**Background**

Pilots who race and fly freestyle through video goggles buy ready-built craft from hobby shops and club catalogues. They crash often, repair at the field and expect standard spares. We need a five-inch FPV racing quadcopter with analogue video for this catalogue, 5,000 a year.

**Goals**

- True X layout, 245 mm between diagonal motors.
- Flies on a strapped-on 6S pack: 22.2 V, 225 g, XT60 plug.
- Mass 427 g without the pack.
- Carries an action camera of up to 160 g on the common three-prong joint: 3 mm middle prong, 3.2 mm gaps, M5 bolt, room for fingers of 7.5 mm radius.
- Total thrust at least 7 times the take-off weight with pack and action camera.
- Holds a standard 19 mm flight camera with M2 side screws, set by the pilot anywhere from level to 45 degrees up.
- Settings can be loaded over USB-C without opening the craft.

**Constraints**

- Spare boards have M3 holes on a 30.5 mm square. Spare propellers have a 5 mm bore and an M5 nut.
- A landing on one corner at 10 times the take-off weight leaves no permanent bend.
- A pilot changes a broken arm at the field in 15 minutes, without soldering and with the boards in place.
- Without the pack, but with propellers and antennas fitted, it goes into a bag compartment of 350 x 350 x 110 mm.
- Used outdoors in dry weather, on grass, dust and concrete.
- Factory cost at most 150 euros. Shops must be able to stock few different spares.
- We are a machining, moulding and electronics shop. We have no plant for fibre laminates, and our moulds don't fill hard plastic walls under 1 mm.

# The design

## What the thrust and the landings ask

At the target mass, take-off with pack and action camera is 427 + 225 + 160 = 812 g. Seven times that weight is 56 N, or 14 N a motor. I expect metal to cost some mass, so I size the structure for 874 g. A 10 g landing on one corner is then 0.874 x 9.81 x 10 = 86 N at an arm's end, which governs the arms.

## A body between four discs

A 245 mm diagonal puts the motors on a 173 mm square. Propellers of 129.6 mm leave 44 mm between their tips, and the body has to pass through that gap. At 33 mm wide it clears each disc by 5 mm. The side covers may bulge to 23 mm from the centre at the boards, and to 28.5 mm over the motor pads, where the discs are far away.

| Choice | Taken | Rejected, and why |
|---|---|---|
| Frame | four separate arms between two plates | one plate with arms: a broken arm means a new plate and a full strip-down |
| Arm material | 7075-T6, 5 mm | 6061: yields near 120 N, against 210 N; glass-filled nylon at 8 GPa: bends nine times as far; carbon laminate: lighter, but we have no plant for it |
| Arm hands | one arm, turned over for the other hand | left and right arms: two spares and two set-ups, against the cost aim |
| Drive | propeller directly on an outrunner | small geared motor: adds teeth and shafts that a crash can break |
| Propellers | stock, bought | own moulding: trailing edges of 0.3 mm are under our 1 mm limit |
| Video antenna | on the tail, its base pointing rearward and 38 degrees up | upright on the roof: 38.5 + 80.2 = 119 mm, over the 110 mm limit |

## Arms that come out alone

An arm is 12.4 mm wide, with windows under the motor leads. They widen outward as the moment falls. At 18 N of thrust the section at 74 mm from the centre sees 18 x 48.5 / (5.0 x 5² / 6) = 42 MPa. The windows nearer the frame see about the same, those further out less. The landing gives 200 MPa against a yield of about 500. With a mean second moment of about 70 mm⁴ the tip lifts 18 x 84.5³ / (3 x 71,700 x 70) = 0.7 mm at full thrust.

Two M3 screws hold each arm. A 3.5 mm slot, open at the root, lets the arm draw outward past the board stack's screw.

The centre plate carries twelve clinched M3 nuts. 7075 is too hard to clinch, so this plate is 6061-T6, 2 mm thick.

## Motor and propeller

| Per rotor | Needed | Given |
|---|---|---|
| Thrust | 14 N (15 N at 874 g) | 18 N, estimated |
| Torque | 0.16 N m steady, 0.2 N m burst | 5.3 mN m/A x 30 A and 38 A |
| Speed | 32,000 rpm | takes 17.8 V at 1,800 rpm/V; 4.4 V left for losses |
| Controller | 38 A | 55 A a channel |
| Rotor retention | 18 N | M2 end screw, 18 / 2.07 = 9 MPa |

The burst is 0.2 x 3,351 rad/s = 670 W. An ideal disc of this size would turn that into 24 N, so 18 N is a fair expectation.

The stator is 22 mm across and 7 mm high, with twelve teeth inside fourteen magnets and an air gap of 0.25 mm. Two 684 bearings carry the shaft on a 4 mm journal; above the bell it is 5 mm thick, with the M5 propeller thread. There is no gearbox, brake or encoder; the controller reads the back EMF.

## Nose, roof and tail

The flight camera hangs between two milled cage sides on M2 screws. A third screw, 5 mm from the pivot, runs in a curved slot that ends at 0 and 45 degrees. The 5.9 g camera at 10 g, with its mass taken 13 mm out, needs 7.5 N mm to hold it. With a friction of 0.2 that is 7.5 N of clamp on the lock screw.

The pack lies on a rubber pad under two 20 mm straps that run round the top plate. Full thrust at the target mass is 72 / (0.652 x 9.81) = 11 g, at which the pack presses with 24 N. The action camera's prongs are moulded in TPU and held by four frame screws.

The tail holds the plug, the video antenna and the receiver's antenna. It is split on its middle plane so that its hollows leave the mould. In an upright landing, the soft TPU feet meet the ground first.

## Boards and leads

Four M3 screws on the 30.5 mm square carry the speed controller and, above it, the flight controller, both on silicone grommets. The screws end 2 mm under the roof. Three 20 AWG leads run along each arm under a channel; three of the arms also have cloth tape round it. Two 12 AWG leads run to the plug, with a 1,000 µF capacitor across them. Camera, transmitter and receiver plugs have three, four and five ways, so the receiver's plug can't enter the transmitter's socket, which carries pack voltage.

## Materials and processes at 5,000 a year

| Pieces | Material | Process | What it asks of the shape |
|---|---|---|---|
| Arms, bottom and top plate | 7075-T6 | routed, anodised | inside corners with a radius |
| Centre plate | 6061-T6 | routed, anodised | nuts well in from the edges |
| Cage sides | 7075-T6 | milled | pockets from two faces |
| Standoffs, bells, motor bases | 7075-T6 | turned, motor parts then milled | round sections |
| Shaft | stainless 420 | turned, hardened, ground | two ground diameters, for the bearings and the bell |
| Flux ring | S235, nickel plated | turned from tube | plain ring |
| Laminations, 400,000 a year | M270-35A, 0.35 mm | progressive die | a notch to clock the stack |
| Guards, bumper, skid, yoke, camera mount, tail | TPU | injection moulded | draft, leaning shut-off edges |
| Side covers | PC, 1.2 mm | injection moulded | walls over our 1 mm limit, inside corner radius 0.8 mm |
| Lead channel | PVC | sawn profile | constant section |
| Battery pad | rubber | die-cut | flat |
| Straps; buckles | webbing; stainless 304 | cut and sewn; bent wire | – |
| Boards | FR4 | etched, placed, reflowed | – |

Bearings, magnets, camera, transmitter, receiver, antennas, plug and fasteners are bought.

## Building and repairing it

Arms go on the bottom plate, then the centre plate with its nuts, the screws and the standoffs. The finished motors and guards follow, then transmitter, speed controller, channels and flight controller. Nose and tail come as sub-assemblies. The yoke, top plate, camera mount, pad, covers, propellers and straps close the craft.

To change an arm, the pilot opens the straps, takes off one cover, the propeller, the guard and the motor's screws, cuts any tape and peels off the channel. With the two root screws out and the stack screw slackened, the arm draws out. The leads stay soldered.

## Check against the brief

| Target | Verdict |
|---|---|
| True X, 245 mm | met: arms 90 degrees apart, 2 x 122.5 mm between motors |
| 6S pack, XT60 | fits: 25.2 V when full, under the suppressor diode's 26 V and the transmitter's limit of 34 V; the plug is rated at 60 A and bursts reach 4 x 38 = 152 A, so full throttle is for seconds only: the flight controller, which so far only warns the pilot, must be set to bring the current down to 60 A by itself after 3 s, which costs thrust in long climbs. A burst warms the 12 AWG leads by about 10.5 K a second, or 32 K in all; the plug's own heating, also in repeated bursts, is to be tested |
| 427 g | missed: about 489 g estimated, mainly through the metal frame. A lighter laminate would have to be bought in, at the expense of the 150 euros, so I ask the buyer: are 62 g more acceptable? |
| Thrust 7 times weight | 72 / (0.874 x 9.81) = 8.4 calculated, in bursts only: the pack's current rises with the thrust to the power 1.5, so once it is held to 60 A, about 8.4 x (60 / 152)^(2/3) = 4.5 is left, which misses the 7. The buyer must say whether 3 s are enough or a larger plug is allowed; thrust to be tested |
| 160 g action camera | joint sizes met: 3 mm prong and 3.2 mm gaps at the root, 5.2 mm hole, 8 mm radius for the fingers; stiffness of the soft prongs to be tested |
| Flight camera 0 to 45 degrees | met: 19 mm between the cage's bosses, stopped at both ends |
| USB-C without opening | met, 13 x 7 mm opening for a plug body of 12.35 x 6.5 mm |
| 30.5 mm boards, M5 propellers | met: M3 screws on 30.5 mm with grommets for 4 mm holes; M5 thread on the shaft |
| 10 g corner landing | arm met, at 200 MPa against about 500; not shown for the root, where the softer 2 mm centre plate takes the reaction: its bending is to be worked out and tested, and the plate made thicker if it yields |
| Arm change in 15 minutes | no soldering, boards stay; time to be tested |
| Bag 350 x 350 x 110 mm | met: about 303 x 310 x 95 mm |
| Dry weather, grass, dust | bearings have shields, but motors and boards are open to dust; to be tested |
| Few different spares | partly met: one arm fits all four places, but guards, propellers, covers, cage sides and tail halves come in two hands; each pair is packed as one spare, though a pilot then buys both hands |
| 150 euros | not costed: parts, material and labour must be added up before release; one arm for four places, stock propellers and a sawn channel serve it |

Three trade-offs remain. A hard crash bends an arm and leaves it bent. Sheet of 0.35 mm loses more in eddy currents than thinner sheet would, so motor temperature needs a test. Screws whose heads bear on TPU take only 0.15 N m and rely on thread lock. Whether they stay tight as the TPU creeps is to be tested; if not, they need metal sleeves under their heads.

Open points:

- Current limit for the plug: holds up release until it is set in the flight controller and the plug's heating has been tested with bursts of 3 s. If it gets too hot, the time is set shorter.
- Thrust beyond 3 s: holds up release until the buyer has answered, as a larger plug means a new tail.
- Arm root in a corner landing: holds up release until the centre plate's bending has been worked out and tested.
- Cost: holds up release until parts, material and labour have been added up.
- Mass: holds up release until the buyer has answered, as a lighter frame means new arms and plates, which the model that follows doesn't have.

design.py (build123d, millimetres) builds the pieces and their assembly, and ends with product, the parts list, where each made piece names the folder of its shop programs. Its other words: bodies: what moves as one, the first standing still; joins: how the copies of a body hold; joints: a tree, each at 0 in the pose drawn; holds_by: the pair that keeps a setting, or hand, or load; stops: copies that meet at the end of a range; cables: drawn only; order: each copy with the way it comes from, and how far; show: about six seconds of the product at work; carries: the load of its use; yearly: how many are made in a year; spec: the ratings, loads, sizes and flows of such a product; drives: what moves each axis; tools: tool points with their payload; balances: it walks, flies, swims or balances. Part 1 of 3:

FILE: design.py
"""Five-inch FPV freestyle quadcopter: true X, 245 mm, 6S, analogue video. Nose toward -y, its left side toward +x."""
import functools
import math

from build123d import *


# ---- Frame: layers from the feet up
ARM_REACH = 245 / 2
BOTTOM_Z, BOTTOM_T = 4.5, 3
ARM_T, ARM_HALF = 5, 6.2
CENTRE_T, TOP_T = 2, 2
FRAME_HEIGHT = 34
ARM_Z = BOTTOM_Z + BOTTOM_T
DECK_Z = ARM_Z + ARM_T
CENTRE_TOP = DECK_Z + CENTRE_T
ROOF_Z = BOTTOM_Z + FRAME_HEIGHT
TOP_Z = ROOF_Z - TOP_T
BODY_HALF = 16.5
POST_X, POST_Y, TAIL_POST_Y, POST_D = 13, 29, 80, 5
NOSE_X, NOSE_TOP_Y, NOSE_LOW_Y, NOSE_HEEL_Y = 13.5, -66, -69, -59.5
NOSE_END, TAIL_END = -74.5, 86
STACK_PITCH, MINI_STACK_PITCH = 30.5, 20  # the two standard board stacks
ARM_SCREW_U, LOBE_U = 32.5, 38  # along the arm: the outer screw, the plates' end
M3_CLEAR, M2_CLEAR, HEAD_CLEAR = 3.2, 2.2, 6.2
PRESS_NUT_SHANK, PRESS_NUT_HOLE, PRESS_NUT_H, PRESS_NUT_EAR = 4.2, 4.25, 1.5, 5  # M3 clinch nut: hole 4.22 +0.08, 4.8 or more from an edge
POST_Z = CENTRE_TOP + PRESS_NUT_H
CAGE_RAIL_Z = 33  # the front standoffs carry the cage's rails
FRONT_POST_L, MID_POST_L, TAIL_POST_L = CAGE_RAIL_Z - POST_Z, TOP_Z - POST_Z, TOP_Z - ARM_Z
POST_TAP_DEPTH, POST_DRILL_DEPTH, POST_CHAMFER = 7, 8.7, 0.3
WAIST_X, WAIST_R, ROOT_GAP, ROOT_SLOT = 20, 27, 0.1, 3.5
ARM_ANGLES = (225, 315, 45, 135)  # front right, front left, rear left, rear right
ARM_NAMES = ("front right", "front left", "rear left", "rear right")
BLADE_ANGLES = (22, 182, 212, 0)
DRAFT, DRILL_POINT = 1, math.tan(math.radians(31))
SHUT_OFF = 3  # the lean of an edge along which a mould's core shuts on its cavity

SKIN, WINDOW_R = 0.8, 2
ARM_WINDOWS = [(45, 2.1, 59, 2.9), (61, 3.1, 76, 3.8), (78, 3.8, 95, 3.8), (97, 3.8, 111, 3.8)]  # under the leads: start and half width, end and half width
ROOT_TIP, ROOT_MOUTH = 14, [(5, -8.5), (15, -8.5, WINDOW_R), (20, -3.5, WINDOW_R), (20, 2.5, WINDOW_R), (17, 6, WINDOW_R), (5, 6)]
ROOT_EYE_AT, ROOT_EYE = (25.5, 6), 6
PAD_CROSS = (19, 5.4)  # between the motor's screws
PLATE_EYE, CENTRE_NOTCH_Y = 20, 16
BOTTOM_WINDOWS = [[(12, -53), (12, -36)], [(8.5, -33), (8.5, -19), (5, -15)], [(5, 15), (8.5, 19), (8.5, 33)],
                  [(9, 36), (9, 43), (12.5, 46), (12.5, 60), (9, 63), (9, 67)]]  # the half of each at x > 0; the last cools the transmitter
BOTTOM_TRAYS = [[(10, -71), (10, -55)], [(8.5, 69), (8.5, 90)]]  # under the camera; for the receiver
WAIST_TRAY = [(18.3, 10), (12.5, 6.5)]  # its half at y > 0
TOP_TRAYS = [[(9.5, -61.5), (9.5, -25), (13, -22), (13, -10)], [(9, 16), (9, 38)], [(9, 48), (9, 56), (13, 59), (13, 73), (9, 76), (9, 83)]]  # the plate is left whole where the straps pull

# The motor pad about the motor's axis: along the arm, across it, corner radius. Its horn takes the knocks.
MOTOR_PAD = [(-19, -ARM_HALF, 20), (-4, -12, 12), (8.5, -11.5, 8), (12.5, -1, 8), (12.5, 3.5, 6), (19, 9, 1.6), (7, 12.5, 20), (-4, 12, 12), (-19, ARM_HALF, 20)]
MOTOR_PCD, PAD_HOLE = 16, 9.4  # 16 x 16 motor pattern, M3
GUARD_WALL, GUARD_PLAY, GUARD_START = 1.5, 0.2, -11.5
GUARD_LOW, GUARD_TOP, GUARD_SEAT = 5.3, 12.3, 6
FOOT_D, FOOT_ROOT_D, FOOT_CORE_D, FOOT_CORE_Z = 9, 22, 7, 3
DUCT_FROM, DUCT_TO, DUCT_W, DUCT_TOP_W, DUCT_H, DUCT_WALL, DUCT_FLUTE = 44, 96, 10, 8, 3.4, 0.9, 0.25
TAPE_T, TAPE_LENGTHS = 0.2, {"front left": 19, "rear left": 25, "rear right": 52}
LEAD_D, LEAD_PITCH, SLEEVE_L, SLEEVE_T = 1.8, 2, 9, 0.3  # 20 AWG

# ---- Motor 2207, 1800 rpm/V, 12 slots and 14 poles; heights above the arm
BASE_T, BASE_D, LEG_W, BASE_HUB_D, NECK_D = 3.5, 22, 5.6, 15, 12.6
BASE_RECESS_D, BASE_RECESS = 11, 2
STATOR_Z, STATOR_D, STATOR_BORE, YOKE_D = 7.7, 22, 10.6, 13
SHEET_T, SHEETS = 0.35, 20
STATOR_H = SHEET_T * SHEETS
COLUMN_TOP = STATOR_Z + STATOR_H
TEETH, TOOTH_W, SHOE_T, SLOT_MOUTH = 12, 1.9, 0.8, 1.4
STACK_KEY_D, COAT_T = 1.2, 0.15  # the notch for the stacking mandrel's key; the epoxy between iron and copper
COIL_IN, COIL_OUT, COIL_END, COIL_WIDTHS = 6.8, 9.7, 1.3, (3.55, 5.1)
BEARING_BORE, BEARING_D, BEARING_W, INNER_RING_D, OUTER_RING_BORE = 4, 9, 4, 5.6, 6  # 684
JOURNAL_D = BEARING_BORE - 0.01  # slides through bores of 3.992 to 4
LOW_BEARING_Z, COLUMN_BORE, BEARING_PRESS, GLUE_PLAY = 2.3, 7.8, 0.01, 0.04
BELL_D, BELL_LOW, SHOULDER_Z, BELL_R, BELL_TOP, SEAT_D = 28.6, 5.9, 15.5, 4, 19.7, 13
SKIRT_BORE, BELL_BORE, BELL_FLOOR, RING_BORE, RING_H = 27.2, 24.2, 16.5, 24.7, 7
BELL_HUB_D, SPOKE_Z = 9, 17.7
PETALS, PETAL_OUT, PETAL_R, PETAL_IN, PETAL_ROOT_R, VENT_AT, VENT_D = 6, 9.2, 2.8, 6.8, 1.3, 10.8, 2.5
POLES, MAGNET_BORE, MAGNET_H, MAGNET_W = 14, 22.5, 7.5, 3.7
NEST_W, NEST_DEPTH, NEST_END, NEST_R = MAGNET_W + 0.05, 0.8, 13.5, 1.05  # the bell has a nest for the top of each magnet
MAGNET_TOP = STATOR_Z + MAGNET_H
RING_TOP = MAGNET_TOP - NEST_DEPTH
PUTTY_BORE, PUTTY_T, PUTTY_ARC = 24, 0.8, 25
SHAFT_D, SHAFT_TOP, SHAFT_THREAD_Z, SHAFT_PRESS = 5, 33.5, 23.5, 0.025  # M5 propeller shaft
COLLAR_D, COLLAR_STEP, SHAFT_TAP_DEPTH, SHAFT_DRILL_DEPTH = 7, 0.6, 5.5, 7
SHAFT_HOLLOW_D, SHAFT_HOLLOW_L, WASHER_T, BORE_CHAMFER = 2.5, 17.5, 0.3, 0.3
SHAFT_LOW = LOW_BEARING_Z - 0.1  # the end screw seats on the shaft, and can't preload the bearings

# ---- Stock propeller 5.1 x 3.5, three blades: radius, chord, blade angle, thickness, trailing edge, height of mid-chord
HUB_D, HUB_H, HUB_BORE, BLADES, BLADE_EDGE, CAMBER = 13, 6.8, 5.1, 3, 0.3, 0.05  # NACA four-digit sections with a trailing edge of 0.3
BLADE = [(4, 8, 31, 2.4, -3.5, 3.4), (9, 11, 29, 2.2, -4.6, 3.6), (15, 14, 25, 1.9, -5.6, 3.7), (22, 14.8, 24, 1.7, -5.8, 3.7), (32, 13, 22, 1.45, -5.6, 3.5),
         (44, 10.2, 18, 1.2, -5.4, 3.2), (55, 7.8, 14, 0.9, -5.2, 2.9), (62, 6, 13, 0.7, -5.1, 2.7), (64.6, 3.6, 12, 0.5, -5, 2.4)]
HUB_CORE, HUB_CORE_ARC = [(3.65, 0), (5.35, 0), (5.2, 5.3), (3.8, 5.3)], 60  # a pocket under the hub between each two blades
PROP_NUT_H = 5.8

# ---- Nose
CAGE_IN, CAGE_T, CAGE_RECESS, CAGE_BEVEL = 10.5, 6, 3.5, 1.5
WAVE_WASHER_D, WAVE_WASHER_T = 5, 0.5  # they keep the camera's pivot screws tight
CAMERA_W, CAMERA_FRONT, CAMERA_BACK, LENS_D, LENS_TIP = 19, 3, 9, 14, 13  # 19 mm micro camera
PIVOT_Y, PIVOT_Z, LOCK_R, LOCK_ANGLE, TILT, CAMERA_BOSS_D = -69, 22.7, 5, 20, 45, 15
CAGE_BROW, CAGE_BEAK = (-71, TOP_Z), (-81, 26)
CAGE = [(-75.5, ARM_Z, 1), (-56, ARM_Z, 1), (-57, 27, 4), (-51, CAGE_RAIL_Z, 4), (-POST_Y + 3, CAGE_RAIL_Z, 0.4), (-POST_Y + 3, TOP_Z, 0.4), (*CAGE_BROW, 1), (*CAGE_BEAK, 4),
        (-81, 21, 4), (-75.5, 13, 4)]
CAGE_POCKET = [(-73.5, 15.4, 2), (-62, 15.4, 2), (-62, 27.5, 2), (-74.5, 27.5, 2), (-77.5, 23, 2)]
CAGE_RELIEF, CAGE_RELIEF_DEPTH = [(-60.5, 24, 3.2), (-33, 24, 3.2), (-33, 42, 3.2), (-60.5, 42, 3.2)], 3  # inside the neck and the rail
CAGE_FLUTE_AT, CAGE_FLUTE, CAGE_FLUTE_DEPTH = (-68, 12), (9, 2.2), 0.8
CAGE_TAP_DEPTH, CHIN_TAP_DEPTH, CAGE_DRILL_PAST = 5.8, 5, 1  # the bumper's screw hole stops short of the recess above it
CHIN = [(0, NOSE_END - 0.5, 12), (8.5, NOSE_END + 1.5, 4), (BODY_HALF + 0.3, NOSE_END - 2.5, 3.5)]
BUMPER_LOW, BUMPER_TOP, BUMPER_BACK, BUMPER_SEAT = 2, 8.5, -63, 3.3
MOUNT_T, MOUNT_SEAT, MOUNT_BAR_T = 2, 1.5, 4
PRONG_Y, PRONG_Z, PRONG_R, PRONG_HALF, PRONG_T, PRONG_GAP = -46.5, 47.5, 6.8, 10, 3, 3.2  # GoPro three-prong mount
FINGER_ROOM, PRONG_FLARE = 8, 1.5  # a GoPro's fingers end in a radius of 7.5 about the bolt
PRONG_HOLE, PRONG_NUT_AF, PRONG_NUT_DEPTH, PRONG_FLANKS = 5.2, 8.1, 2, (168, 22)

# ---- Side covers
COVER_T, COVER_X, COVER_BULGE_Y, COVER_WING_Y, COVER_FRONT, COVER_BACK = 1.2, 23, 16, 22, -61.5, 77
HOOD_TOP, HOOD_LOW, HOOD_U, HOOD_V = 32, 19, (28, 33.3), (4.6, 7)
LEAD_NOTCH_W, LEAD_NOTCH_Z, LEDGE_SLOPE = 8, 22, 5
COVER_RELIEF = 0.4
COVER_FILLET = 0.8  # in the corners between the walls, on the inside
COVER_FACETS = [[(-55, 25.5), (-37, 26.5), (-34, 30.5), (-40, 30.5), (-55, 28.5)], [(27, 32.8), (41, 32.8), (42.5, 34.8), (27, 34.8)],
                [(39, 19), (45, 12), (55, 12), (55, 19), (62.5, 26), (75, 26), (75, 29.5), (50, 33.5)]]
COVER_SCREWS = [(-59, 21), (74, 17)]
USB_Y, USB_W, USB_H = 0, 13, 7  # passes a USB-C plug's body of 12.35 x 6.5

# ---- Tail: a sloped block for the battery plug over the two antenna seats
TAIL_SLOPE, TAIL_BROW, TAIL_BLOCK_L, TAIL_BLOCK_T, TAIL_STEP, TAIL_FACE = 38, (TAIL_END + 0.8, 37.3), 15, 11.5, 8, 14
TAIL_WALL, TAIL_SLEEVE_X, TAIL_SLEEVE_TOP, TAIL_GRIP = 1.6, 9.5, 28.5, 0.2
GROOVE_AT, GROOVE_HALF, GROOVE_W, GROOVE_DEPTH = 11.5, 12, 0.8, 0.5  # across the slope; its width at the floor
STUB_HALF, STUB_END, STUB_SCREW, STUB_NUT_DEPTH, DIPOLE_AT = 5, 131, (113, 7.5), 2, (125, 9)
DIPOLE_D, DIPOLE_L, DIPOLE_HUB_D, DIPOLE_HUB_L, COAX_D = 2, 72, 5, 6, 1.2
PLUG_W, PLUG_T, PLUG_L, PLUG_PITCH, PLUG_EAR_X, PLUG_EAR_AT, PLUG_CUP = 15.6, 8.2, 16, 7.2, 10.5, 7, 3  # XT60
TAIL_ARCH, TAIL_ARCH_DEPTH = [(87.5, 2), (87.5, 11, 4), (90, 15, 4), (90.5, 23, 2.5), (96.5, 23, 2.5), (98.5, 2)], 0.6
TAIL_CORES = [([(83.8, 9), (90, 9), (90, 27), (83.8, 27)], BODY_HALF - 2), ([(72.5, 9), (76.2, 9), (76.2, 14.5), (72.5, 14.5)], BODY_HALF - 2),
              ([(104, 6), (109.5, 6), (109.5, 12.8), (104, 12.8)], STUB_HALF - 1.5), ([(116.5, 5.5), (121, 5.5), (121, 12.6), (116.5, 12.6)], STUB_HALF - 1.5)]  # outline and depth
SMA_FLATS, SMA_NUT_L, SMA_SLEEVE_HALF = 8, 8, 6.5  # the SMA plug's hexagon, and the sleeve that grips it
SMA_NECK_D, SMA_D, STEM_D, STEM_RUN, STEM_BEND_R, STEM_BEND, STEM_END = 6, 8, 3.4, 25, 45, 30, 14
RAIL_FRONT, RAIL_T, RAIL_TIP_H, RAIL_WEB_Y, RAIL_WEB_T = 55, 2, 3.5, 70, 1.5
SKID_LOW, SKID_HALF_Y = 1.5, 5

# ---- Battery straps: the centre line runs round these circles (x, z, radius)
STRAP_W, STRAP_T, STRAP_YS, STRAP_NOTCH_X, STRAP_TURN_R, STRAP_END = 20, 1.5, (7, 44), 12.5, 2, 0.3
STRAP_RIGHT, SEWN_LAP = (22.5, 60, 17.5), 45  # the sewn end laps so many degrees of this circle
SEAM_HALF, SEAM_W, SEAM_H = 8.5, 0.5, 0.2
FRONT_LOOP, REAR_LOOP = ((3, 54, 21.5), (12, 60, 23.5)), ((-2, 51, 15.5), (22, 62, 18))  # the side at -x and the crown of each
BUCKLE_AT, BUCKLE_ANGLE, BUCKLE_SPAN, BUCKLE_WIRE, BUCKLE_L, BUCKLE_R = (44, 72.5), 60, 8, 2.5, 25, 2.5
PAD_T, VENT_HOLE, VENT_SLOT = 2, 5, 16

# ---- Electronics
BOARD_T, BOARD_HOLE, GROMMET_D, GROMMET_LIP, SPACER_H = 1.6, 4, 6, 2, 3
ESC_Z = POST_Z + GROMMET_LIP
FC_Z = ESC_Z + BOARD_T + 2 * GROMMET_LIP + SPACER_H
ESC_HALF, ESC_LOBE_U, ESC_LOBE_V, ESC_TAB_HALF, ESC_TAB_Y, ESC_FRONT_Y = 20, 30, 5, 8, 33, -26.5
PHASE_PAD_U, PHASE_PAD_PITCH, BATTERY_PAD_X, BATTERY_PAD_Y = 28, 2.9, 4, 28.5
FC_HALF, FC_CORNER = 19, 3.5
CAP_D, CAP_L, CAP_Y, CAP_Z, CAP_PITCH, CAP_LEG_D, CAP_LEG_Y, CAP_HOLE = 10, 20, 36, 28.5, 5, 0.6, 31.5, 0.8
BATTERY_LEAD_D, BATTERY_LEAD_X, BATTERY_LEAD_Z = 4, 6.6, 25.7  # 12 AWG, along the capacitor
TIE_Y, TIE_W, TIE_T, TIE_HEAD = 46, 2.5, 1, (3.5, 4.5, 4.5)
VTX_Y, VTX_SIDE, VTX_H, VTX_PITCH = 53, 31, 8, 25.5
VTX_SPACER_D, VTX_SPACER_L, VTX_SPACER_SUNK = 4, 4, 1
VTX_Z = ARM_Z - VTX_SPACER_SUNK + VTX_SPACER_L
RX_Y, RX_Z, RX_SIZE = 78, BOTTOM_Z + SKIN, (11, 16, 4)
SOCKET_DEPTH, SOCKET_H, SOCKET_SETBACK, REAR_SOCKET_X, WIRE_PITCH, WIRE_D = 4.25, 2.9, 0.8, 5, 1, 0.8  # JST SH
USB_SIZE, USB_MOUTH, USB_PEG_BACK, USB_PEG_Y, USB_PEG_D = (7.3, 8.9, 3.2), FC_HALF + 0.5, 6.28, 2.89, 0.65  # USB-C


def polar(radius, degrees):
    return radius * math.cos(math.radians(degrees)), radius * math.sin(math.radians(degrees))


def turned(corners, degrees):
    """Corners (x, y, radius) turned about the origin."""
    c, s = polar(1, degrees)
    return [(x * c - y * s, x * s + y * c, *rest) for x, y, *rest in corners]


def both_sides(half):
    """The corners of the half at x >= 0, and their mirror images."""
    return [*half, *[(-x, y, *rest) for x, y, *rest in reversed(half) if x]]


def both_ends(quarter):
    """The half at x >= 0, from the corners of the quarter at y >= 0."""
    return [*[(x, -y, *rest) for x, y, *rest in reversed(quarter) if y], *quarter]


def pairs(*points):
    return [(side * x, y) for x, y in points for side in (1, -1)]


def square(pitch, y=0):
    return pairs((pitch / 2, y - pitch / 2), (pitch / 2, y + pitch / 2))


def outline(corners, grow=0):
    """A face inside the corners (x, y) or (x, y, radius), all of its edges moved out by grow."""
    points = [Vector(c[0], c[1]) for c in corners]
    if sum(a.cross(b).Z for a, b in zip(points, points[1:] + points[:1])) < 0:
        return outline(corners[::-1], grow)
    runs = []
    for k, corner in enumerate(corners):
        come, go = (points[k] - points[k - 1]).normalized(), (points[(k + 1) % len(points)] - points[k]).normalized()
        turn = math.atan2(come.cross(go).Z, come.dot(go))
        out = Vector(come.Y + go.Y, -come.X - go.X).normalized()
        at = points[k] + out * (grow / math.cos(turn / 2))
        radius = corner[2] + math.copysign(1, turn) * grow if len(corner) > 2 and abs(turn) > 1e-6 else 0
        if radius > 0:
            back, sag = radius * math.tan(abs(turn) / 2), radius * (1 / math.cos(turn / 2) - 1)
            runs.append([at - come * back, at - out * math.copysign(sag, turn), at + go * back])
        else:
            runs.append([at])
    edges = []
    for run, after in zip(runs, runs[1:] + runs[:1]):
        edges += [Edge.make_three_point_arc(*run)] if len(run) == 3 else []
        edges.append(Edge.make_line(run[-1], after[0]))
    return Face(Wire(edges))


def side_view(x):
    """The plane at x, on which a sketch has the product's y and z."""
    return Plane.YZ.offset(x)


def lathe_section(corners):
    """A section (radius, z) to revolve about z."""
    return Plane.XZ * outline(corners)


# ======== Plates and arms
STACK_HOLES = square(STACK_PITCH)
POST_HOLES = pairs((POST_X, -POST_Y), (POST_X, POST_Y))
ARM_HOLES = [polar(ARM_SCREW_U, a) for a in ARM_ANGLES]
NUT_HOLES = ARM_HOLES + POST_HOLES + STACK_HOLES
TAIL_HOLES = pairs((POST_X, TAIL_POST_Y))
MOTOR_HOLES = [polar(MOTOR_PCD / 2, 45 + 90 * k) for k in range(4)]
EAR = 4.5  # the arm's metal round a standoff's screw
WAIST = (WAIST_X, WAIST_X - ARM_HALF * math.sqrt(2), WAIST_R - 0.5)
LOBE = turned([(LOBE_U, -ARM_HALF, 1.5), (LOBE_U, ARM_HALF, 1.5)], 45)


def window(corners):
    return outline([(x, y, WINDOW_R) for x, y in corners])


def make_arm():
    """Along x from the middle of the frame. Turned over, it serves the other hand."""
    root = [(POST_Y + EAR - ARM_HALF * math.sqrt(2), POST_Y + EAR, 8), (POST_X - EAR, POST_Y + EAR, 4), (POST_X - EAR, 22, 3),
            (ROOT_GAP, ROOT_TIP, 1), (ROOT_TIP, ROOT_GAP, 1), (WAIST_X, ROOT_GAP), WAIST]  # the roots lie side by side between the plates
    with BuildPart() as arm:
        with BuildSketch():
            add(outline(turned(root, -45) + [(ARM_REACH + u, v, r) for u, v, r in MOTOR_PAD]))
            with Locations(*turned([(POST_X, POST_Y)], -45), (ARM_SCREW_U, 0)):
                Circle(M3_CLEAR / 2, mode=Mode.SUBTRACT)
            SlotCenterToCenter(STACK_PITCH * math.sqrt(2), ROOT_SLOT, mode=Mode.SUBTRACT)  # a broken arm draws out past the stack screw
            add(outline(ROOT_MOUTH), mode=Mode.SUBTRACT)
            with Locations(ROOT_EYE_AT):
                Circle(ROOT_EYE / 2, mode=Mode.SUBTRACT)
            for start, narrow, end, wide in ARM_WINDOWS:
                add(window(both_ends([(end, wide), (start, narrow)])), mode=Mode.SUBTRACT)
            with Locations((ARM_REACH, 0)):
                Circle(PAD_HOLE / 2, mode=Mode.SUBTRACT)
                for angle in (0, 90):
                    SlotOverall(*PAD_CROSS, rotation=angle, mode=Mode.SUBTRACT)
                with Locations(*MOTOR_HOLES):
                    Circle(M3_CLEAR / 2, mode=Mode.SUBTRACT)
        extrude(amount=ARM_T)
    return arm.part


def bottom_pockets():
    """Each pocket's outline and depth."""
    trays = [*[both_sides(half) for half in BOTTOM_TRAYS], *[turned(both_ends(WAIST_TRAY), angle) for angle in (0, 180)]]
    seats = [Pos(x, y) * Face(Wire.make_circle(VTX_SPACER_D / 2 + 0.1)) for x, y in square(VTX_PITCH, VTX_Y)]  # they keep the transmitter's spacers on their holes
    return [*[(window(tray), BOTTOM_T - SKIN) for tray in trays], *[(seat, VTX_SPACER_SUNK) for seat in seats]]


def make_bottom_plate():
    middle = [WAIST, *LOBE, (BODY_HALF + 0.5, POST_Y + EAR + 1, 3)]
    half = [*CHIN, (BODY_HALF + 0.3, -60, 10), *both_ends(middle), (BODY_HALF + 1, 70, 10), (BODY_HALF + 0.5, TAIL_END, 3)]
    with BuildPart() as plate:
        with BuildSketch():
            add(outline(both_sides(half)))
            with Locations(*STACK_HOLES, *POST_HOLES, *ARM_HOLES, *TAIL_HOLES, *pairs((NOSE_X, NOSE_LOW_Y), (NOSE_X, NOSE_HEEL_Y))):
                Circle(M3_CLEAR / 2, mode=Mode.SUBTRACT)
            with Locations(*square(VTX_PITCH, VTX_Y), *square(MINI_STACK_PITCH)):
                Circle(M2_CLEAR / 2, mode=Mode.SUBTRACT)
            with Locations((0, -60)):
                SlotOverall(13, 7, mode=Mode.SUBTRACT)
            for side in BOTTOM_WINDOWS:
                add(window(both_sides(side)), mode=Mode.SUBTRACT)
            Circle(PLATE_EYE / 2, mode=Mode.SUBTRACT)
        extrude(amount=BOTTOM_T)
        for pocket, depth in bottom_pockets():
            extrude(Pos(0, 0, BOTTOM_T) * pocket, -depth, mode=Mode.SUBTRACT)
    return plate.part


def make_centre_plate():
    ear = PRESS_NUT_EAR
    quarter = [WAIST, *LOBE, (POST_X + ear + 0.5, POST_Y + 1, 2), (POST_X + ear - 1, POST_Y + ear, 3), (POST_X - ear, POST_Y + ear, 4),
               (POST_X - ear, CENTRE_NOTCH_Y + 3, 3), (POST_X - ear - 3, CENTRE_NOTCH_Y, 3)]
    with BuildPart() as plate:
        with BuildSketch():
            add(outline(both_sides(both_ends(quarter))))
            with Locations(*NUT_HOLES):
                Circle(PRESS_NUT_HOLE / 2, mode=Mode.SUBTRACT)
            with Locations(*square(MINI_STACK_PITCH)):
                Circle(M2_CLEAR / 2, mode=Mode.SUBTRACT)
            Circle(PLATE_EYE / 2, mode=Mode.SUBTRACT)
        extrude(amount=CENTRE_T)
    return plate.part


def strap_notch(y, edge, floor):
    """The corners of a notch for the strap at y, from the nose toward the tail."""
    half = STRAP_W / 2 + 1
    return [(edge, y - half - 1.5, 1), (floor, y - half, 1.6), (floor, y + half, 1.6), (edge, y + half + 1.5, 1)]


PAD_VENTS = pairs((5.3, -5), (5.3, 8), (5, 44)) + [(0, 20)]
PAD_SLOTS = pairs((5.5, 58))


def top_pockets():
    """Each pocket's outline and depth, in the underside."""
    return [(window(both_sides(half)), TOP_T - SKIN) for half in TOP_TRAYS]


def make_top_plate():
    waist = [(BODY_HALF, -59, 6), (BODY_HALF - 2, -55, 6), (BODY_HALF - 2, -38, 6), (BODY_HALF, -34, 6)]
    half = [(7, NOSE_TOP_Y + 2, 5), (11, NOSE_TOP_Y - 4, 2), (BODY_HALF + 0.3, NOSE_TOP_Y - 4, 3), *waist,
            *[c for y in STRAP_YS for c in strap_notch(y, BODY_HALF, STRAP_NOTCH_X)], (BODY_HALF, TAIL_END, 3)]
    with BuildPart() as plate:
        with BuildSketch():
            add(outline(both_sides(half)))
            with Locations(*POST_HOLES, *TAIL_HOLES, *pairs((NOSE_X, NOSE_TOP_Y))):
                Circle(M3_CLEAR / 2, mode=Mode.SUBTRACT)
            with Locations(*PAD_VENTS):
                Circle(VENT_HOLE / 2, mode=Mode.SUBTRACT)
            with Locations(*PAD_SLOTS):
                SlotOverall(VENT_SLOT, VENT_HOLE, rotation=90, mode=Mode.SUBTRACT)
            with Locations((0, -22.5)):
                SlotOverall(14, 4, mode=Mode.SUBTRACT)
            with Locations((0, PRONG_Y)):
                SlotOverall(22, 12, rotation=90, mode=Mode.SUBTRACT)
        extrude(amount=TOP_T)
        for pocket, depth in top_pockets():
            extrude(pocket, depth, mode=Mode.SUBTRACT)
    return plate.part


def blind_thread(size, pitch, tapped, drilled):
    """The section of a tapped hole with its drill point, from z = 0 upward."""
    core = (size - pitch) / 2
    return lathe_section([(0, 0), (size / 2, 0), (size / 2, tapped), (core, tapped), (core, drilled), (0, drilled + core * DRILL_POINT)])


def make_standoff(length):
    """M3 at both ends."""
    with BuildPart() as post:
        Cylinder(POST_D / 2, length, align=(Align.CENTER, Align.CENTER, Align.MIN))
        chamfer(post.edges().filter_by(GeomType.CIRCLE), POST_CHAMFER)
        for end in (Pos(), Pos(0, 0, length) * Rot(180, 0, 0)):
            revolve(end * blind_thread(3, 0.5, POST_TAP_DEPTH, POST_DRILL_DEPTH), Axis.Z, mode=Mode.SUBTRACT)
    return post.part


def make_front_standoff():
    return make_standoff(FRONT_POST_L)


def make_mid_standoff():
    return make_standoff(MID_POST_L)


def make_tail_standoff():
    return make_standoff(TAIL_POST_L)


# ======== Camera cage, built where it stands
def lock_point(tilt):
    """Where the camera's lock screw lies (y, z) at that tilt."""
    y, z = polar(LOCK_R, LOCK_ANGLE - tilt - 90)
    return PIVOT_Y + y, PIVOT_Z + z


CAGE_TAPS = [((NOSE_X, NOSE_TOP_Y, TOP_Z), -1, CAGE_TAP_DEPTH), ((NOSE_X, NOSE_LOW_Y, ARM_Z), 1, CHIN_TAP_DEPTH), ((NOSE_X, NOSE_HEEL_Y, ARM_Z), 1, CAGE_TAP_DEPTH)]
BROW = Vector(*CAGE_BEAK) - Vector(*CAGE_BROW)
BEVEL_RUN = [Vector(*CAGE_BROW) + BROW * share for share in (0.3, 0.8)]


@functools.cache
def make_cage_left():
    outer = CAGE_IN + CAGE_T
    with BuildPart() as cage:
        extrude(side_view(CAGE_IN) * outline(CAGE), CAGE_T)
        with BuildSketch(side_view(CAGE_IN)):  # the camera is clamped against this boss
            with Locations((PIVOT_Y, PIVOT_Z)):
                Circle(CAMERA_BOSS_D / 2)
        extrude(amount=CAMERA_W / 2 - CAGE_IN)
        extrude(side_view(outer) * outline(CAGE_POCKET), -CAGE_RECESS, mode=Mode.SUBTRACT)
        extrude(side_view(CAGE_IN) * outline(CAGE_RELIEF), CAGE_RELIEF_DEPTH, mode=Mode.SUBTRACT)
        with BuildSketch(side_view(outer)):
            SlotArc(Edge.make_three_point_arc(*[lock_point(t) for t in (0, TILT / 2, TILT)]), M2_CLEAR)
            with Locations((PIVOT_Y, PIVOT_Z)):
                Circle(M2_CLEAR / 2)
            with Locations(COVER_SCREWS[0]):
                Circle(1)
        extrude(amount=-outer, mode=Mode.SUBTRACT)
        with BuildSketch(side_view(outer)):
            with Locations(CAGE_FLUTE_AT):
                SlotOverall(*CAGE_FLUTE)
        extrude(amount=-CAGE_FLUTE_DEPTH, mode=Mode.SUBTRACT)
        with BuildSketch(side_view(outer)) as bevel:
            SlotArc(Edge.make_line(*BEVEL_RUN), 2 * CAGE_BEVEL)
        extrude(bevel.sketch, 0.1 - CAGE_BEVEL, taper=45, mode=Mode.SUBTRACT)
        for at, way, depth in CAGE_TAPS:
            revolve(Plane(at, z_dir=(0, 0, way)).location * blind_thread(3, 0.5, depth, depth + CAGE_DRILL_PAST), Axis(at, (0, 0, way)), mode=Mode.SUBTRACT)
        with Locations((POST_X, -POST_Y, TOP_Z)):
            Hole(M3_CLEAR / 2, TOP_Z - CAGE_RAIL_Z)
    return cage.part


def mirrored(piece, plane=Plane.YZ):
    with BuildPart() as twin:
        add(piece)
        mirror(about=plane, mode=Mode.REPLACE)
    return twin.part


def make_cage_right():
    return mirrored(make_cage_left())


def make_camera():
    """About its pivot, looking along -y."""
    with BuildPart() as camera:
        with BuildSketch(Plane.XZ.offset(-CAMERA_BACK)):
            RectangleRounded(CAMERA_W, CAMERA_W, 1.5)
        extrude(amount=CAMERA_BACK + CAMERA_FRONT)
        chamfer(camera.faces().sort_by(Axis.Y)[0].edges(), 0.6)
        r = LENS_D / 2
        lens = [(0, CAMERA_FRONT), (r + 1, CAMERA_FRONT), (r + 0.5, 5), (r - 1, 5), (r - 1, 7), (r, 7.5), (r, LENS_TIP, 0.6), (r - 2, LENS_TIP),
                (r - 2.6, LENS_TIP - 1), (0, LENS_TIP - 1)]
        revolve(outline([(c[0], -c[1], *c[2:]) for c in lens]), Axis.Y)
        lock = (lock_point(0)[0] - PIVOT_Y, lock_point(0)[1] - PIVOT_Z)
        for side in (1, -1):
            with BuildSketch(side_view(side * CAMERA_W / 2)):
                with Locations((0, 0), lock):
                    Circle(1)
            extrude(amount=-3 * side, mode=Mode.SUBTRACT)
    return camera.part


def make_lens():
    """The camera's front glass, along z from its flat back."""
    with BuildPart() as lens:
        with BuildSketch(Plane.XZ):
            with BuildLine():
                Polyline((0, 0.9), (0, 0), (4, 0), (4, 0.2))
                TangentArc((0, 0.9), (4, 0.2), tangent=(1, 0))
            make_face()
        revolve(axis=Axis.Z)
    return lens.part


# ======== Mouldings, each built at its height in the product
def tray(corners, low, floor, top):
    """A drafted tray round the end of a plate, and the pocket that the plate lies in."""
    slope = math.tan(math.radians(DRAFT))
    with BuildPart() as shell:
        extrude(Plane.XY.offset(top) * outline(corners, GUARD_PLAY + GUARD_WALL), low - top, taper=DRAFT)
        chamfer(shell.faces().sort_by(Axis.Z)[0].edges(), 0.6)
    with BuildPart() as pocket:
        extrude(Plane.XY.offset(top) * outline(corners, GUARD_PLAY + (top - floor) * slope), floor - top, taper=DRAFT)
    return shell.part, pocket.part


def tray_mouth(edge, inward, lean):
    """The plane through the edge of a tray's floor where the plate comes in, its top leaning inward."""
    return Plane(edge, z_dir=(*inward, -math.tan(math.radians(lean))))


def counterbore(seat, top):
    """The section of a moulded hole for an M3 button head that comes from below."""
    head, slope = HEAD_CLEAR / 2, math.tan(math.radians(DRAFT))
    return lathe_section([(0, -1), (head + (seat + 1) * slope, -1), (head, seat), (M3_CLEAR / 2, seat), (M3_CLEAR / 2, top), (0, top)])


def screw_pocket(seat, top):
    with BuildPart() as pocket:
        revolve(counterbore(seat, top), Axis.Z)
    return pocket.part


GUARD_PLAN = [(-40, -ARM_HALF), *MOTOR_PAD, (-40, ARM_HALF)]
GUARD_MOUTH = (GUARD_START, 0, ARM_Z), (1, 0)
GUARD_HOLES, CLAMP_HOLES = MOTOR_HOLES[0::2], MOTOR_HOLES[1::2]  # one diagonal's screws carry the guard; the other's pass through it and bear on the arm


def foot_core():
    """The hollow in a guard's foot."""
    with BuildPart() as core:
        revolve(lathe_section([(0, FOOT_CORE_Z), (FOOT_CORE_D / 2 - 1, FOOT_CORE_Z), (FOOT_CORE_D / 2, ARM_Z), (0, ARM_Z)]), Axis.Z)
    return core.part


@functools.cache
def make_guard_a():
    """About the motor's axis, the arm coming from -x."""
    shell, pocket = tray(GUARD_PLAN, GUARD_LOW, ARM_Z, GUARD_TOP)
    foot = [(0, 0), (FOOT_D / 2, 0, 3), (FOOT_D / 2 + 3, 3, 6), (FOOT_ROOT_D / 2, GUARD_LOW), (FOOT_ROOT_D / 2, GUARD_LOW + 1), (0, GUARD_LOW + 1)]
    with BuildPart() as guard:
        add(shell)
        revolve(lathe_section(foot), Axis.Z)
        add(pocket, mode=Mode.SUBTRACT)
        for lean in (-DRAFT, SHUT_OFF):  # the floor's end, and the ends of the rim
            split(bisect_by=tray_mouth(*GUARD_MOUTH, lean), keep=Keep.TOP)
        add(foot_core(), mode=Mode.SUBTRACT)
        with Locations(*GUARD_HOLES):
            add(screw_pocket(GUARD_SEAT, ARM_Z), mode=Mode.SUBTRACT)
        with Locations(*CLAMP_HOLES):
            add(screw_pocket(ARM_Z + 0.1, ARM_Z + 1), mode=Mode.SUBTRACT)
    return guard.part


def make_guard_b():
    return mirrored(make_guard_a(), Plane.XZ)


BUMPER_PLAN = both_sides([*CHIN, (BODY_HALF + 0.3, BUMPER_BACK + 20)])
BUMPER_MOUTH = (0, BUMPER_BACK, BOTTOM_Z), (0, -1)


def make_bumper():
    shell, pocket = tray(BUMPER_PLAN, BUMPER_LOW, BOTTOM_Z, BUMPER_TOP)
    with BuildPart() as bumper:
        add(shell)
        add(pocket, mode=Mode.SUBTRACT)
        for lean in (-DRAFT, SHUT_OFF):  # the floor's end, and the ends of the rim
            split(bisect_by=tray_mouth(*BUMPER_MOUTH, lean), keep=Keep.TOP)
        with Locations(*pairs((NOSE_X, NOSE_LOW_Y))):
            add(screw_pocket(BUMPER_SEAT, BOTTOM_Z), mode=Mode.SUBTRACT)
    return bumper.part


def make_skid():
    with BuildPart() as skid:
        with BuildSketch(Plane.XY.offset(BOTTOM_Z)):
            with Locations((0, TAIL_POST_Y)):
                RectangleRounded(2 * BODY_HALF + 3, 2 * SKID_HALF_Y + 1, 4)
        extrude(amount=SKID_LOW - BOTTOM_Z, taper=5)
        with Locations(*TAIL_HOLES):
            add(screw_pocket(BUMPER_SEAT, BOTTOM_Z), mode=Mode.SUBTRACT)
    return skid.part


MOUNT_HOLES = pairs((NOSE_X, NOSE_TOP_Y), (POST_X, -POST_Y))


def make_mount():
    """The action camera's three prongs on a base that four frame screws hold."""
    ear, top, slope = 4.2, PRONG_Z + PRONG_R, math.tan(math.radians(DRAFT / 2))
    base = [(6.5, NOSE_TOP_Y + 2, 5), (NOSE_X - 3, NOSE_TOP_Y - ear, 2), (NOSE_X + ear, NOSE_TOP_Y - ear, 3.8), (NOSE_X + ear, NOSE_TOP_Y + 4, 4), (POST_X, -54, 8),
            (POST_X, -38, 8), (POST_X + ear, -POST_Y - 3, 3), (POST_X + ear, -POST_Y + ear, 3.8), (POST_X - 3.5, -POST_Y + ear, 2), (5, -POST_Y - 2, 4)]
    root, floor, flare_top = ROOF_Z + 0.4, PRONG_Z - FINGER_ROOM - 0.2, PRONG_Z - PRONG_NUT_AF / 2 - 0.2
    with BuildPart() as prongs:
        with BuildSketch(side_view(0)):
            with BuildLine():
                front, back = [Vector(PRONG_Y, PRONG_Z) + polar(PRONG_R, a) for a in PRONG_FLANKS]
                feet = [(p.X + (p.Y - root) * math.tan(math.radians(a)), root) for p, a in zip((front, back), PRONG_FLANKS)]
                ThreePointArc(front, (PRONG_Y, top), back)
                Polyline(back, feet[1], feet[0], front)
            make_face()
        extrude(amount=POST_X, both=True)
        lean = (top - ROOF_Z) * slope
        face = both_sides([(PRONG_HALF + PRONG_FLARE, root), (PRONG_HALF + PRONG_FLARE, ROOF_Z + MOUNT_T - 0.2), (PRONG_HALF + lean, flare_top), (PRONG_HALF, top + 0.1, 1.5),
                           (PRONG_T / 2 + PRONG_GAP + lean, top + 0.1, 0.6), (PRONG_T / 2 + PRONG_GAP, floor), (PRONG_T / 2, floor), (PRONG_T / 2 - lean, top + 0.1, 0.6)])
        extrude(Plane.XZ.offset(20) * outline(face), 50, mode=Mode.INTERSECT)
    with BuildPart() as mount:
        extrude(Plane.XY.offset(ROOF_Z) * outline(both_sides(base)), MOUNT_T, taper=5)
        with BuildSketch(side_view(0)):  # the floors of the two slots are hollowed for the fingers
            with Locations((PRONG_Y, PRONG_Z)):
                Circle(FINGER_ROOM)
        extrude(amount=PRONG_HALF - PRONG_NUT_DEPTH, both=True, mode=Mode.SUBTRACT)
        with BuildSketch(Plane.XY.offset(ROOF_Z + MOUNT_T)):  # the bar across the front
            with Locations((0, -58.5)):
                RectangleRounded(24, 8, 3)
        extrude(amount=MOUNT_BAR_T - MOUNT_T, taper=30)
        add(prongs.part)
        with BuildSketch(side_view(0)):
            with Locations((PRONG_Y, PRONG_Z)):
                Circle(PRONG_HOLE / 2)
        extrude(amount=2 * PRONG_HALF, both=True, mode=Mode.SUBTRACT)
        for side in (1, -1):  # seats for an M5 nut
            with BuildSketch(side_view(side * (PRONG_HALF - PRONG_NUT_DEPTH))):
                with Locations((PRONG_Y, PRONG_Z)):
                    RegularPolygon(PRONG_NUT_AF / 2, 6, major_radius=False)
            extrude(amount=side * 3, mode=Mode.SUBTRACT)
        with Locations(Plane.XY.offset(ROOF_Z + MOUNT_T)):
            with Locations(*MOUNT_HOLES):
                CounterBoreHole(M3_CLEAR / 2, 3, MOUNT_T - MOUNT_SEAT, MOUNT_T)
    return mount.part


def cover_form(inset, radius=0):
    """All that lies behind the left cover's face, or behind a face inset under it whose corners have that radius."""
    wing, root = BODY_HALF + COVER_T, 2 * (BODY_HALF + COVER_T) - COVER_X
    with BuildPart() as hood:  # flares over the speed controller's motor pads
        for share in (0, 1.3):
            u, v = [a + (b - a) * share - inset * 1.08 for a, b in (HOOD_U, HOOD_V)]
            with BuildSketch(Plane.XY.offset(HOOD_TOP + (HOOD_LOW - HOOD_TOP) * share)):
                add(outline(turned([(18, -v), (u, -v), (u, 14), (18, 14)], 45)))
        loft(ruled=True)
        if radius:
            fillet(hood.edges().group_by(Axis.Z)[1] + hood.edges().group_by(Axis.Z)[2], radius)
        extrude(hood.faces().sort_by(Axis.Z)[0], 10)
        mirror(about=Plane.XZ)
    with BuildPart() as bulge:  # over the board stack, up to the ledge beside the top plate
        far = 2 * COVER_WING_Y - COVER_BULGE_Y
        extrude(outline(both_ends([(COVER_X, COVER_BULGE_Y), (root, far), (0, far)]), -inset), 50)
        split(bisect_by=Plane((wing - inset, 0, TOP_Z - inset), z_dir=(math.tan(math.radians(LEDGE_SLOPE)), 0, 1)), keep=Keep.BOTTOM)
        if radius:
            fillet(bulge.edges().filter_by_position(Axis.Z, 1, 50), radius)
    with BuildPart() as form:
        Box(wing - inset, 200, 50, align=(Align.MIN, Align.CENTER, Align.MIN))
        add([bulge.part, hood.part])
    return form.part


COVER_ARCH = [(POST_Y + 6.5, ARM_Z), (POST_Y + 6.5, 13), (POST_Y + 1, HOOD_LOW), (14, HOOD_LOW), (10, CENTRE_TOP + 0.3)]
COVER_VENT = [(58, ARM_Z), (58, 18, 2), (64, 24, 2), (70.5, 24, 1), (70.5, 13, 2)]  # lets out the transmitter's heat
COVER_SIDE = [(COVER_FRONT, ARM_Z), *[(-y, z) for y, z in COVER_ARCH], *COVER_ARCH[::-1], *COVER_VENT, (COVER_BACK, 13, 2), (COVER_BACK, 31, 2),
              (RAIL_FRONT, TOP_Z - 1.5, 4), (RAIL_FRONT - 6, TOP_Z), (-33, TOP_Z, 3), (-40, 32, 6), (-57, 30, 3), (COVER_FRONT, 26, 3)]


@functools.cache
def side_cover():
    with BuildPart() as cover:
        add(cover_form(0))
        add(cover_form(COVER_T, COVER_FILLET), mode=Mode.SUBTRACT)
        extrude(side_view(BODY_HALF - 1) * outline(COVER_SIDE), 20, mode=Mode.INTERSECT)
        split(bisect_by=side_view(BODY_HALF), keep=Keep.TOP)
        for facet in COVER_FACETS:
            loft([side_view(BODY_HALF + COVER_T) * outline(facet), side_view(BODY_HALF + COVER_T + COVER_RELIEF) * outline(facet, -1.5 * COVER_RELIEF)], ruled=True)
        with BuildSketch(side_view(BODY_HALF)):
            with Locations(*COVER_SCREWS):
                Circle(M2_CLEAR / 2 + 0.1)
            with Locations(*pairs((polar(HOOD_U[1], 45)[1] - 0.6, HOOD_LOW))):
                RectangleRounded(LEAD_NOTCH_W, 2 * (LEAD_NOTCH_Z - HOOD_LOW), 1)
        extrude(amount=20, mode=Mode.SUBTRACT)
    return cover.part


def make_cover_left():
    with BuildPart() as cover:
        add(side_cover())
        with BuildSketch(side_view(BODY_HALF)):  # for the USB-C plug
            with Locations((USB_Y, FC_Z + BOARD_T + 1.6)):
                RectangleRounded(USB_W, USB_H, 2)
        extrude(amount=20, mode=Mode.SUBTRACT)
    return cover.part


def make_cover_right():
    return mirrored(side_cover())


def on_slope(along, under):
    """The point (y, z) so far up the tail's slope from its brow, and so far under the sloped face."""
    (y, z), = turned([(along, -under)], TAIL_SLOPE)
    return TAIL_BROW[0] + y, TAIL_BROW[1] + z


def slope_plane(along, under):
    """The plane there whose z points up the slope."""
    return Plane((0, *on_slope(along, under)), x_dir=(1, 0, 0), z_dir=(0, *polar(1, TAIL_SLOPE)))


def slope_face(along, x):
    """The plane on the sloped face at that place, its z pointing out of the face."""
    return Plane((x, *on_slope(along, 0)), x_dir=(1, 0, 0), z_dir=(0, *polar(1, TAIL_SLOPE + 90)))


TAIL_FACE_AT = TAIL_BLOCK_L - TAIL_STEP
ANTENNA_SEAT = slope_plane(TAIL_FACE_AT, TAIL_BLOCK_T + TAIL_FACE / 2)
PLUG_SEAT = slope_plane(TAIL_BLOCK_L, TAIL_BLOCK_T / 2)
TAIL_REAR = [on_slope(TAIL_BLOCK_L, 0), on_slope(TAIL_BLOCK_L, TAIL_BLOCK_T), on_slope(TAIL_FACE_AT, TAIL_BLOCK_T), on_slope(TAIL_FACE_AT, TAIL_BLOCK_T + TAIL_FACE),
             (108, 16.5), (100, BOTTOM_Z)]
TAIL_SIDE = [TAIL_BROW, *[(*c, 1) for c in TAIL_REAR], (TAIL_END + 0.3, BOTTOM_Z), (TAIL_END + 0.3, ARM_Z - 0.1), (71, ARM_Z - 0.1), (71, 20), (75.5, 24),
             (75.5, TAIL_SLEEVE_TOP + 0.1), (TAIL_BROW[0], TAIL_SLEEVE_TOP + 0.1)]
TAIL_ROOM = [on_slope(-0.5, 0), *TAIL_REAR, (TAIL_END + 0.3, BOTTOM_Z)]
PLUG_SCREW_SEAT = slope_face(TAIL_BLOCK_L - PLUG_EAR_AT, PLUG_EAR_X)
COAX_WAY = Plane((0, *DIPOLE_AT), x_dir=(1, 0, 0), z_dir=(0, *polar(1, 173)))


@functools.cache
def tail_rooms():
    """The hollows of a tail half, all open toward x = 0."""
    way = [(50, 0), (TAIL_END + 0.5, 0), (TAIL_END + 0.5, BOTTOM_Z + TAIL_WALL + 0.4), (TAIL_END + 4, BOTTOM_Z + TAIL_WALL + 0.9), on_slope(1, TAIL_WALL + 0.2),
           on_slope(-3, TAIL_WALL + 0.2), (50, 34)]
    plug_way = [on_slope(TAIL_BLOCK_L + along, (TAIL_BLOCK_T + across * (PLUG_T + 0.1)) / 2) for along, across in ((-1.7, -1), (1, -1), (1, 1), (-1.7, 1))]
    lean = math.tan(math.radians(SHUT_OFF))
    with BuildPart() as nut_way:
        with BuildSketch(ANTENNA_SEAT):
            RegularPolygon((SMA_FLATS - TAIL_GRIP) / 2, 6, major_radius=False, rotation=30)
        extrude(amount=SMA_NUT_L + 2)
        split(bisect_by=Plane(ANTENNA_SEAT.offset(SMA_NUT_L + 1).origin, z_dir=ANTENNA_SEAT.z_dir + (lean, 0, 0)), keep=Keep.BOTTOM)
    with BuildPart() as rooms:
        extrude(side_view(0) * outline(TAIL_ROOM, -TAIL_WALL + 0.15), BODY_HALF - 2, taper=DRAFT / 2)
        for corners, depth in ((way, TAIL_SLEEVE_X), (plug_way, PLUG_W / 2 + 0.1)):  # the openings for the leads and the plug widen toward the middle plane
            extrude(side_view(0) * outline(corners, depth * lean), depth, taper=SHUT_OFF)
        for corners, depth in TAIL_CORES:
            extrude(side_view(0) * outline(corners), depth, taper=DRAFT / 2)
        with Locations(ANTENNA_SEAT):
            Cylinder((SMA_NECK_D - TAIL_GRIP) / 2, 6)
        add(nut_way.part)
        with Locations(COAX_WAY):
            Cylinder(COAX_D / 2 + 0.2, 26, align=(Align.CENTER, Align.CENTER, Align.MIN))
        with BuildSketch(side_view(0)):
            with Locations(DIPOLE_AT):
                Circle(DIPOLE_HUB_D / 2)
        extrude(amount=DIPOLE_HUB_L / 2)
    return rooms.part

@functools.cache
def make_tail_left():
    # The tail is split on its middle plane so that it leaves the mould
    stub = [(101, 14.5), (STUB_END, 14, 4.5), (STUB_END, 3.5, 4.5), (98, BOTTOM_Z + 0.3)]
    sleeve = [on_slope(along, under) for along, under in ((TAIL_FACE_AT - 1, TAIL_BLOCK_T - 1), (TAIL_FACE_AT + SMA_NUT_L - 0.5, TAIL_BLOCK_T - 1),
                                                          (TAIL_FACE_AT + SMA_NUT_L - 0.5, TAIL_BLOCK_T + TAIL_FACE - 0.5), (TAIL_FACE_AT - 1, TAIL_BLOCK_T + TAIL_FACE - 0.5))]
    upper_wall = Vector(*on_slope(GROOVE_AT + GROOVE_W, GROOVE_DEPTH))
    groove = [on_slope(GROOVE_AT, -1), on_slope(GROOVE_AT, GROOVE_DEPTH), tuple(upper_wall)[:2], tuple(upper_wall + polar(2, 90 - SHUT_OFF))[:2]]  # open upward
    with BuildPart() as tail:
        extrude(side_view(0) * outline(TAIL_SIDE), BODY_HALF, taper=DRAFT / 2)
        extrude(side_view(0) * outline(stub), STUB_HALF, taper=DRAFT)
        extrude(side_view(0) * outline(sleeve), SMA_SLEEVE_HALF, taper=DRAFT)  # round the antenna's hexagon
        loft([side_view(BODY_HALF) * outline(TAIL_ARCH), side_view(BODY_HALF - TAIL_ARCH_DEPTH) * outline(TAIL_ARCH, -TAIL_ARCH_DEPTH)], ruled=True, mode=Mode.SUBTRACT)
        extrude(side_view(0) * outline(groove), GROOVE_HALF, mode=Mode.SUBTRACT)
        add(tail_rooms(), mode=Mode.SUBTRACT)
        with Locations((POST_X, TAIL_POST_Y, 0)):
            Cylinder((POST_D - TAIL_GRIP) / 2, 2 * TOP_Z, mode=Mode.SUBTRACT)
        with BuildSketch(side_view(0)):
            with Locations(DIPOLE_AT, STUB_SCREW):
                Circle(M2_CLEAR / 2)
        extrude(amount=STUB_HALF, mode=Mode.SUBTRACT)
        with BuildSketch(side_view(STUB_HALF)):
            with Locations(STUB_SCREW):
                RegularPolygon(2.05, 6, major_radius=False)
        extrude(amount=-STUB_NUT_DEPTH, mode=Mode.SUBTRACT)
        with BuildSketch(side_view(BODY_HALF)):  # pilot for the cover's screw
            with Locations(COVER_SCREWS[1]):
                Circle(0.85)
        extrude(amount=TAIL_SLEEVE_X - BODY_HALF, mode=Mode.SUBTRACT)
        with Locations(PLUG_SCREW_SEAT):
            Cylinder(M2_CLEAR / 2, 2 * TAIL_WALL + 1, mode=Mode.SUBTRACT)
    return tail.part


def make_tail_right():
    return mirrored(make_tail_left())


def make_rail():
    """The yoke under the rear of the top plate that keeps the battery leads in."""
    inner, eye = BODY_HALF - RAIL_T, 4.2
    plan = [(inner, RAIL_FRONT), (BODY_HALF, RAIL_FRONT), (BODY_HALF, TAIL_END, 1), (TAIL_SLEEVE_X, TAIL_END, 1), (TAIL_SLEEVE_X, TAIL_POST_Y - eye, 2), (inner, TAIL_POST_Y - eye, 1)]
    with BuildPart() as rail:
        extrude(Plane.XY.offset(TOP_Z) * outline(plan), TAIL_SLEEVE_TOP - TOP_Z, taper=DRAFT / 2)
        wedge = [(RAIL_FRONT - 1, TOP_Z - RAIL_TIP_H), (75, TAIL_SLEEVE_TOP), (75, 20), (RAIL_FRONT - 1, 20)]
        extrude(side_view(0) * outline(wedge), 20, mode=Mode.SUBTRACT)
        mirror(about=Plane.YZ)
        with Locations((0, (RAIL_WEB_Y + TAIL_END - 2) / 2, TOP_Z)):
            Box(2 * inner + 1, TAIL_END - 2 - RAIL_WEB_Y, RAIL_WEB_T, align=(Align.CENTER, Align.CENTER, Align.MAX))
        with Locations(*[(x, y, TOP_Z) for x, y in TAIL_HOLES]):
            Hole((POST_D - TAIL_GRIP) / 2)
    return rail.part


# ======== Along the arms
DUCT = [(DUCT_W / 2, 0), (DUCT_TOP_W / 2, DUCT_H)]
DUCT_SECTION = both_sides([*[(x - DUCT_WALL - 0.2 * (z == 0), z - DUCT_WALL * (z > 0)) for x, z in reversed(DUCT)], *DUCT,
                           (LEAD_PITCH / 2 + 0.5, DUCT_H), (LEAD_PITCH / 2, DUCT_H - DUCT_FLUTE), (LEAD_PITCH / 2 - 0.5, DUCT_H)])


def make_duct():
    """The channel over the three motor leads, along x."""
    with BuildPart() as duct:
        extrude(side_view(0) * outline(DUCT_SECTION), DUCT_TO - DUCT_FROM)
    return duct.part


def make_tape(length):
    """Cloth tape round an arm and its channel."""
    hull = both_sides([(ARM_HALF, -ARM_T), (ARM_HALF, 0), DUCT[1]])
    with BuildPart() as tape:
        with BuildSketch(side_view(0)):
            add(outline(hull, TAPE_T))
            add(outline(hull), mode=Mode.SUBTRACT)
        extrude(amount=length)
    return tape.part


def make_sleeve():
    with BuildPart() as sleeve:
        with BuildSketch(side_view(0)):
            with Locations((0, LEAD_D / 2 + 0.2 + SLEEVE_T)):
                SlotCenterToCenter(2 * LEAD_PITCH, LEAD_D + 0.4 + 2 * SLEEVE_T)
                SlotCenterToCenter(2 * LEAD_PITCH, LEAD_D + 0.4, mode=Mode.SUBTRACT)
        extrude(amount=SLEEVE_L)
    return sleeve.part


# ======== Motor: z = 0 is the top of the arm
LEAD_IN = 0.2
STACK_KEY_AT = polar(STATOR_BORE / 2, 180 / TEETH)  # under a tooth, where the yoke carries least flux


def make_motor_base():
    seat, bore, column = (BEARING_D - BEARING_PRESS) / 2, COLUMN_BORE / 2, (STATOR_BORE - GLUE_PLAY) / 2
    section = [(seat + LEAD_IN, BASE_RECESS), (BASE_RECESS_D / 2, BASE_RECESS), (BASE_RECESS_D / 2, 0), (BASE_D / 2, 0), (BASE_D / 2, BASE_T), (NECK_D / 2, BASE_T),
               (NECK_D / 2, STATOR_Z), (column, STATOR_Z), (column, COLUMN_TOP - LEAD_IN), (column - LEAD_IN, COLUMN_TOP), (seat + LEAD_IN, COLUMN_TOP), (seat, COLUMN_TOP - LEAD_IN),
               (seat, COLUMN_TOP - BEARING_W), (bore, COLUMN_TOP - BEARING_W), (bore, LOW_BEARING_Z + BEARING_W), (seat, LOW_BEARING_Z + BEARING_W), (seat, BASE_RECESS + LEAD_IN)]
    with BuildPart() as base:
        revolve(lathe_section(section), Axis.Z)
        with BuildSketch():  # leaves four legs
            for k in range(4):
                add(outline(turned(leg_gap(), 90 * k)))
        extrude(amount=BASE_T, mode=Mode.SUBTRACT)
        with Locations(*[(x, y, BASE_T) for x, y in MOTOR_HOLES]):
            Hole(1.5, BASE_T)
    return base.part


def leg_gap():
    """The room between two legs, about +x."""
    floor, far, shift = BASE_HUB_D / 2, BASE_D / 2 + 4, LEG_W / math.sqrt(2)
    return [(far, shift - far), (far, far - shift), (floor, floor - shift, 2.2), (floor, shift - floor, 2.2)]


def stator_slot():
    """The corners of the slot between two teeth, about +x, open through the rim."""
    half = 180 / TEETH
    flank = turned([(math.sqrt(YOKE_D ** 2 - TOOTH_W ** 2) / 2, -TOOTH_W / 2, 0.3), (STATOR_D / 2 - SHOE_T - 0.2, -TOOTH_W / 2, 0.3)], half)
    side = [*flank, (STATOR_D / 2 - SHOE_T + 0.3, SLOT_MOUTH / 2), (STATOR_D / 2 + 1, SLOT_MOUTH / 2)]
    return [*side, *[(x, -y, *r) for x, y, *r in reversed(side)]]


def stator_section():
    with BuildSketch() as section:
        Circle(STATOR_D / 2)
        Circle(STATOR_BORE / 2, mode=Mode.SUBTRACT)
        with Locations(STACK_KEY_AT):  # clocks the sheets on the mandrel, and the stack in the winder
            Circle(STACK_KEY_D / 2, mode=Mode.SUBTRACT)
        with PolarLocations(0, TEETH):
            add(outline(stator_slot()), mode=Mode.SUBTRACT)
    return section.sketch


def make_lamination():
    section = stator_section()
    with BuildPart() as sheet:
        extrude(section, SHEET_T)
    return sheet.part


def make_stator_coat():
    """Epoxy on the walls of the slots and both ends of the stack, about its middle; the rim, the bore and the seat round it are masked."""
    iron = stator_section()
    with BuildPart() as coat:
        with BuildSketch():
            Circle(STATOR_D / 2 - COAT_T)
            Circle(NECK_D / 2 + 0.05, mode=Mode.SUBTRACT)
            with PolarLocations(0, TEETH):
                add(outline(stator_slot(), -COAT_T), mode=Mode.SUBTRACT)
        extrude(amount=STATOR_H / 2 + COAT_T, both=True)
        extrude(iron, STATOR_H / 2, both=True, mode=Mode.SUBTRACT)
    return coat.part


def make_winding():
    """Twelve coils on the coated teeth and the ring of their crossovers, about the middle of the stack."""
    with BuildPart() as coil:
        for radius, width in zip((COIL_IN, COIL_OUT), COIL_WIDTHS):
            with BuildSketch(side_view(radius)):
                RectangleRounded(width, STATOR_H + 2 * COIL_END, COIL_END)
        loft(ruled=True)
        Box(STATOR_D, TOOTH_W + 2 * COAT_T, STATOR_H + 2 * COAT_T, mode=Mode.SUBTRACT)
    with BuildPart() as winding:
        with PolarLocations(0, TEETH, 180 / TEETH):
            add(coil.part)
        low = -STATOR_H / 2 - COIL_END
        revolve(lathe_section([(7.2, low - 0.6), (9, low - 0.6), (9, low + 0.4), (7.2, low + 0.4)]), Axis.Z)
    return winding.part


def make_tube(outside, bore, height):
    with BuildPart() as tube:
        with BuildSketch():
            Circle(outside / 2)
            Circle(bore / 2, mode=Mode.SUBTRACT)
        extrude(amount=height)
    return tube.part
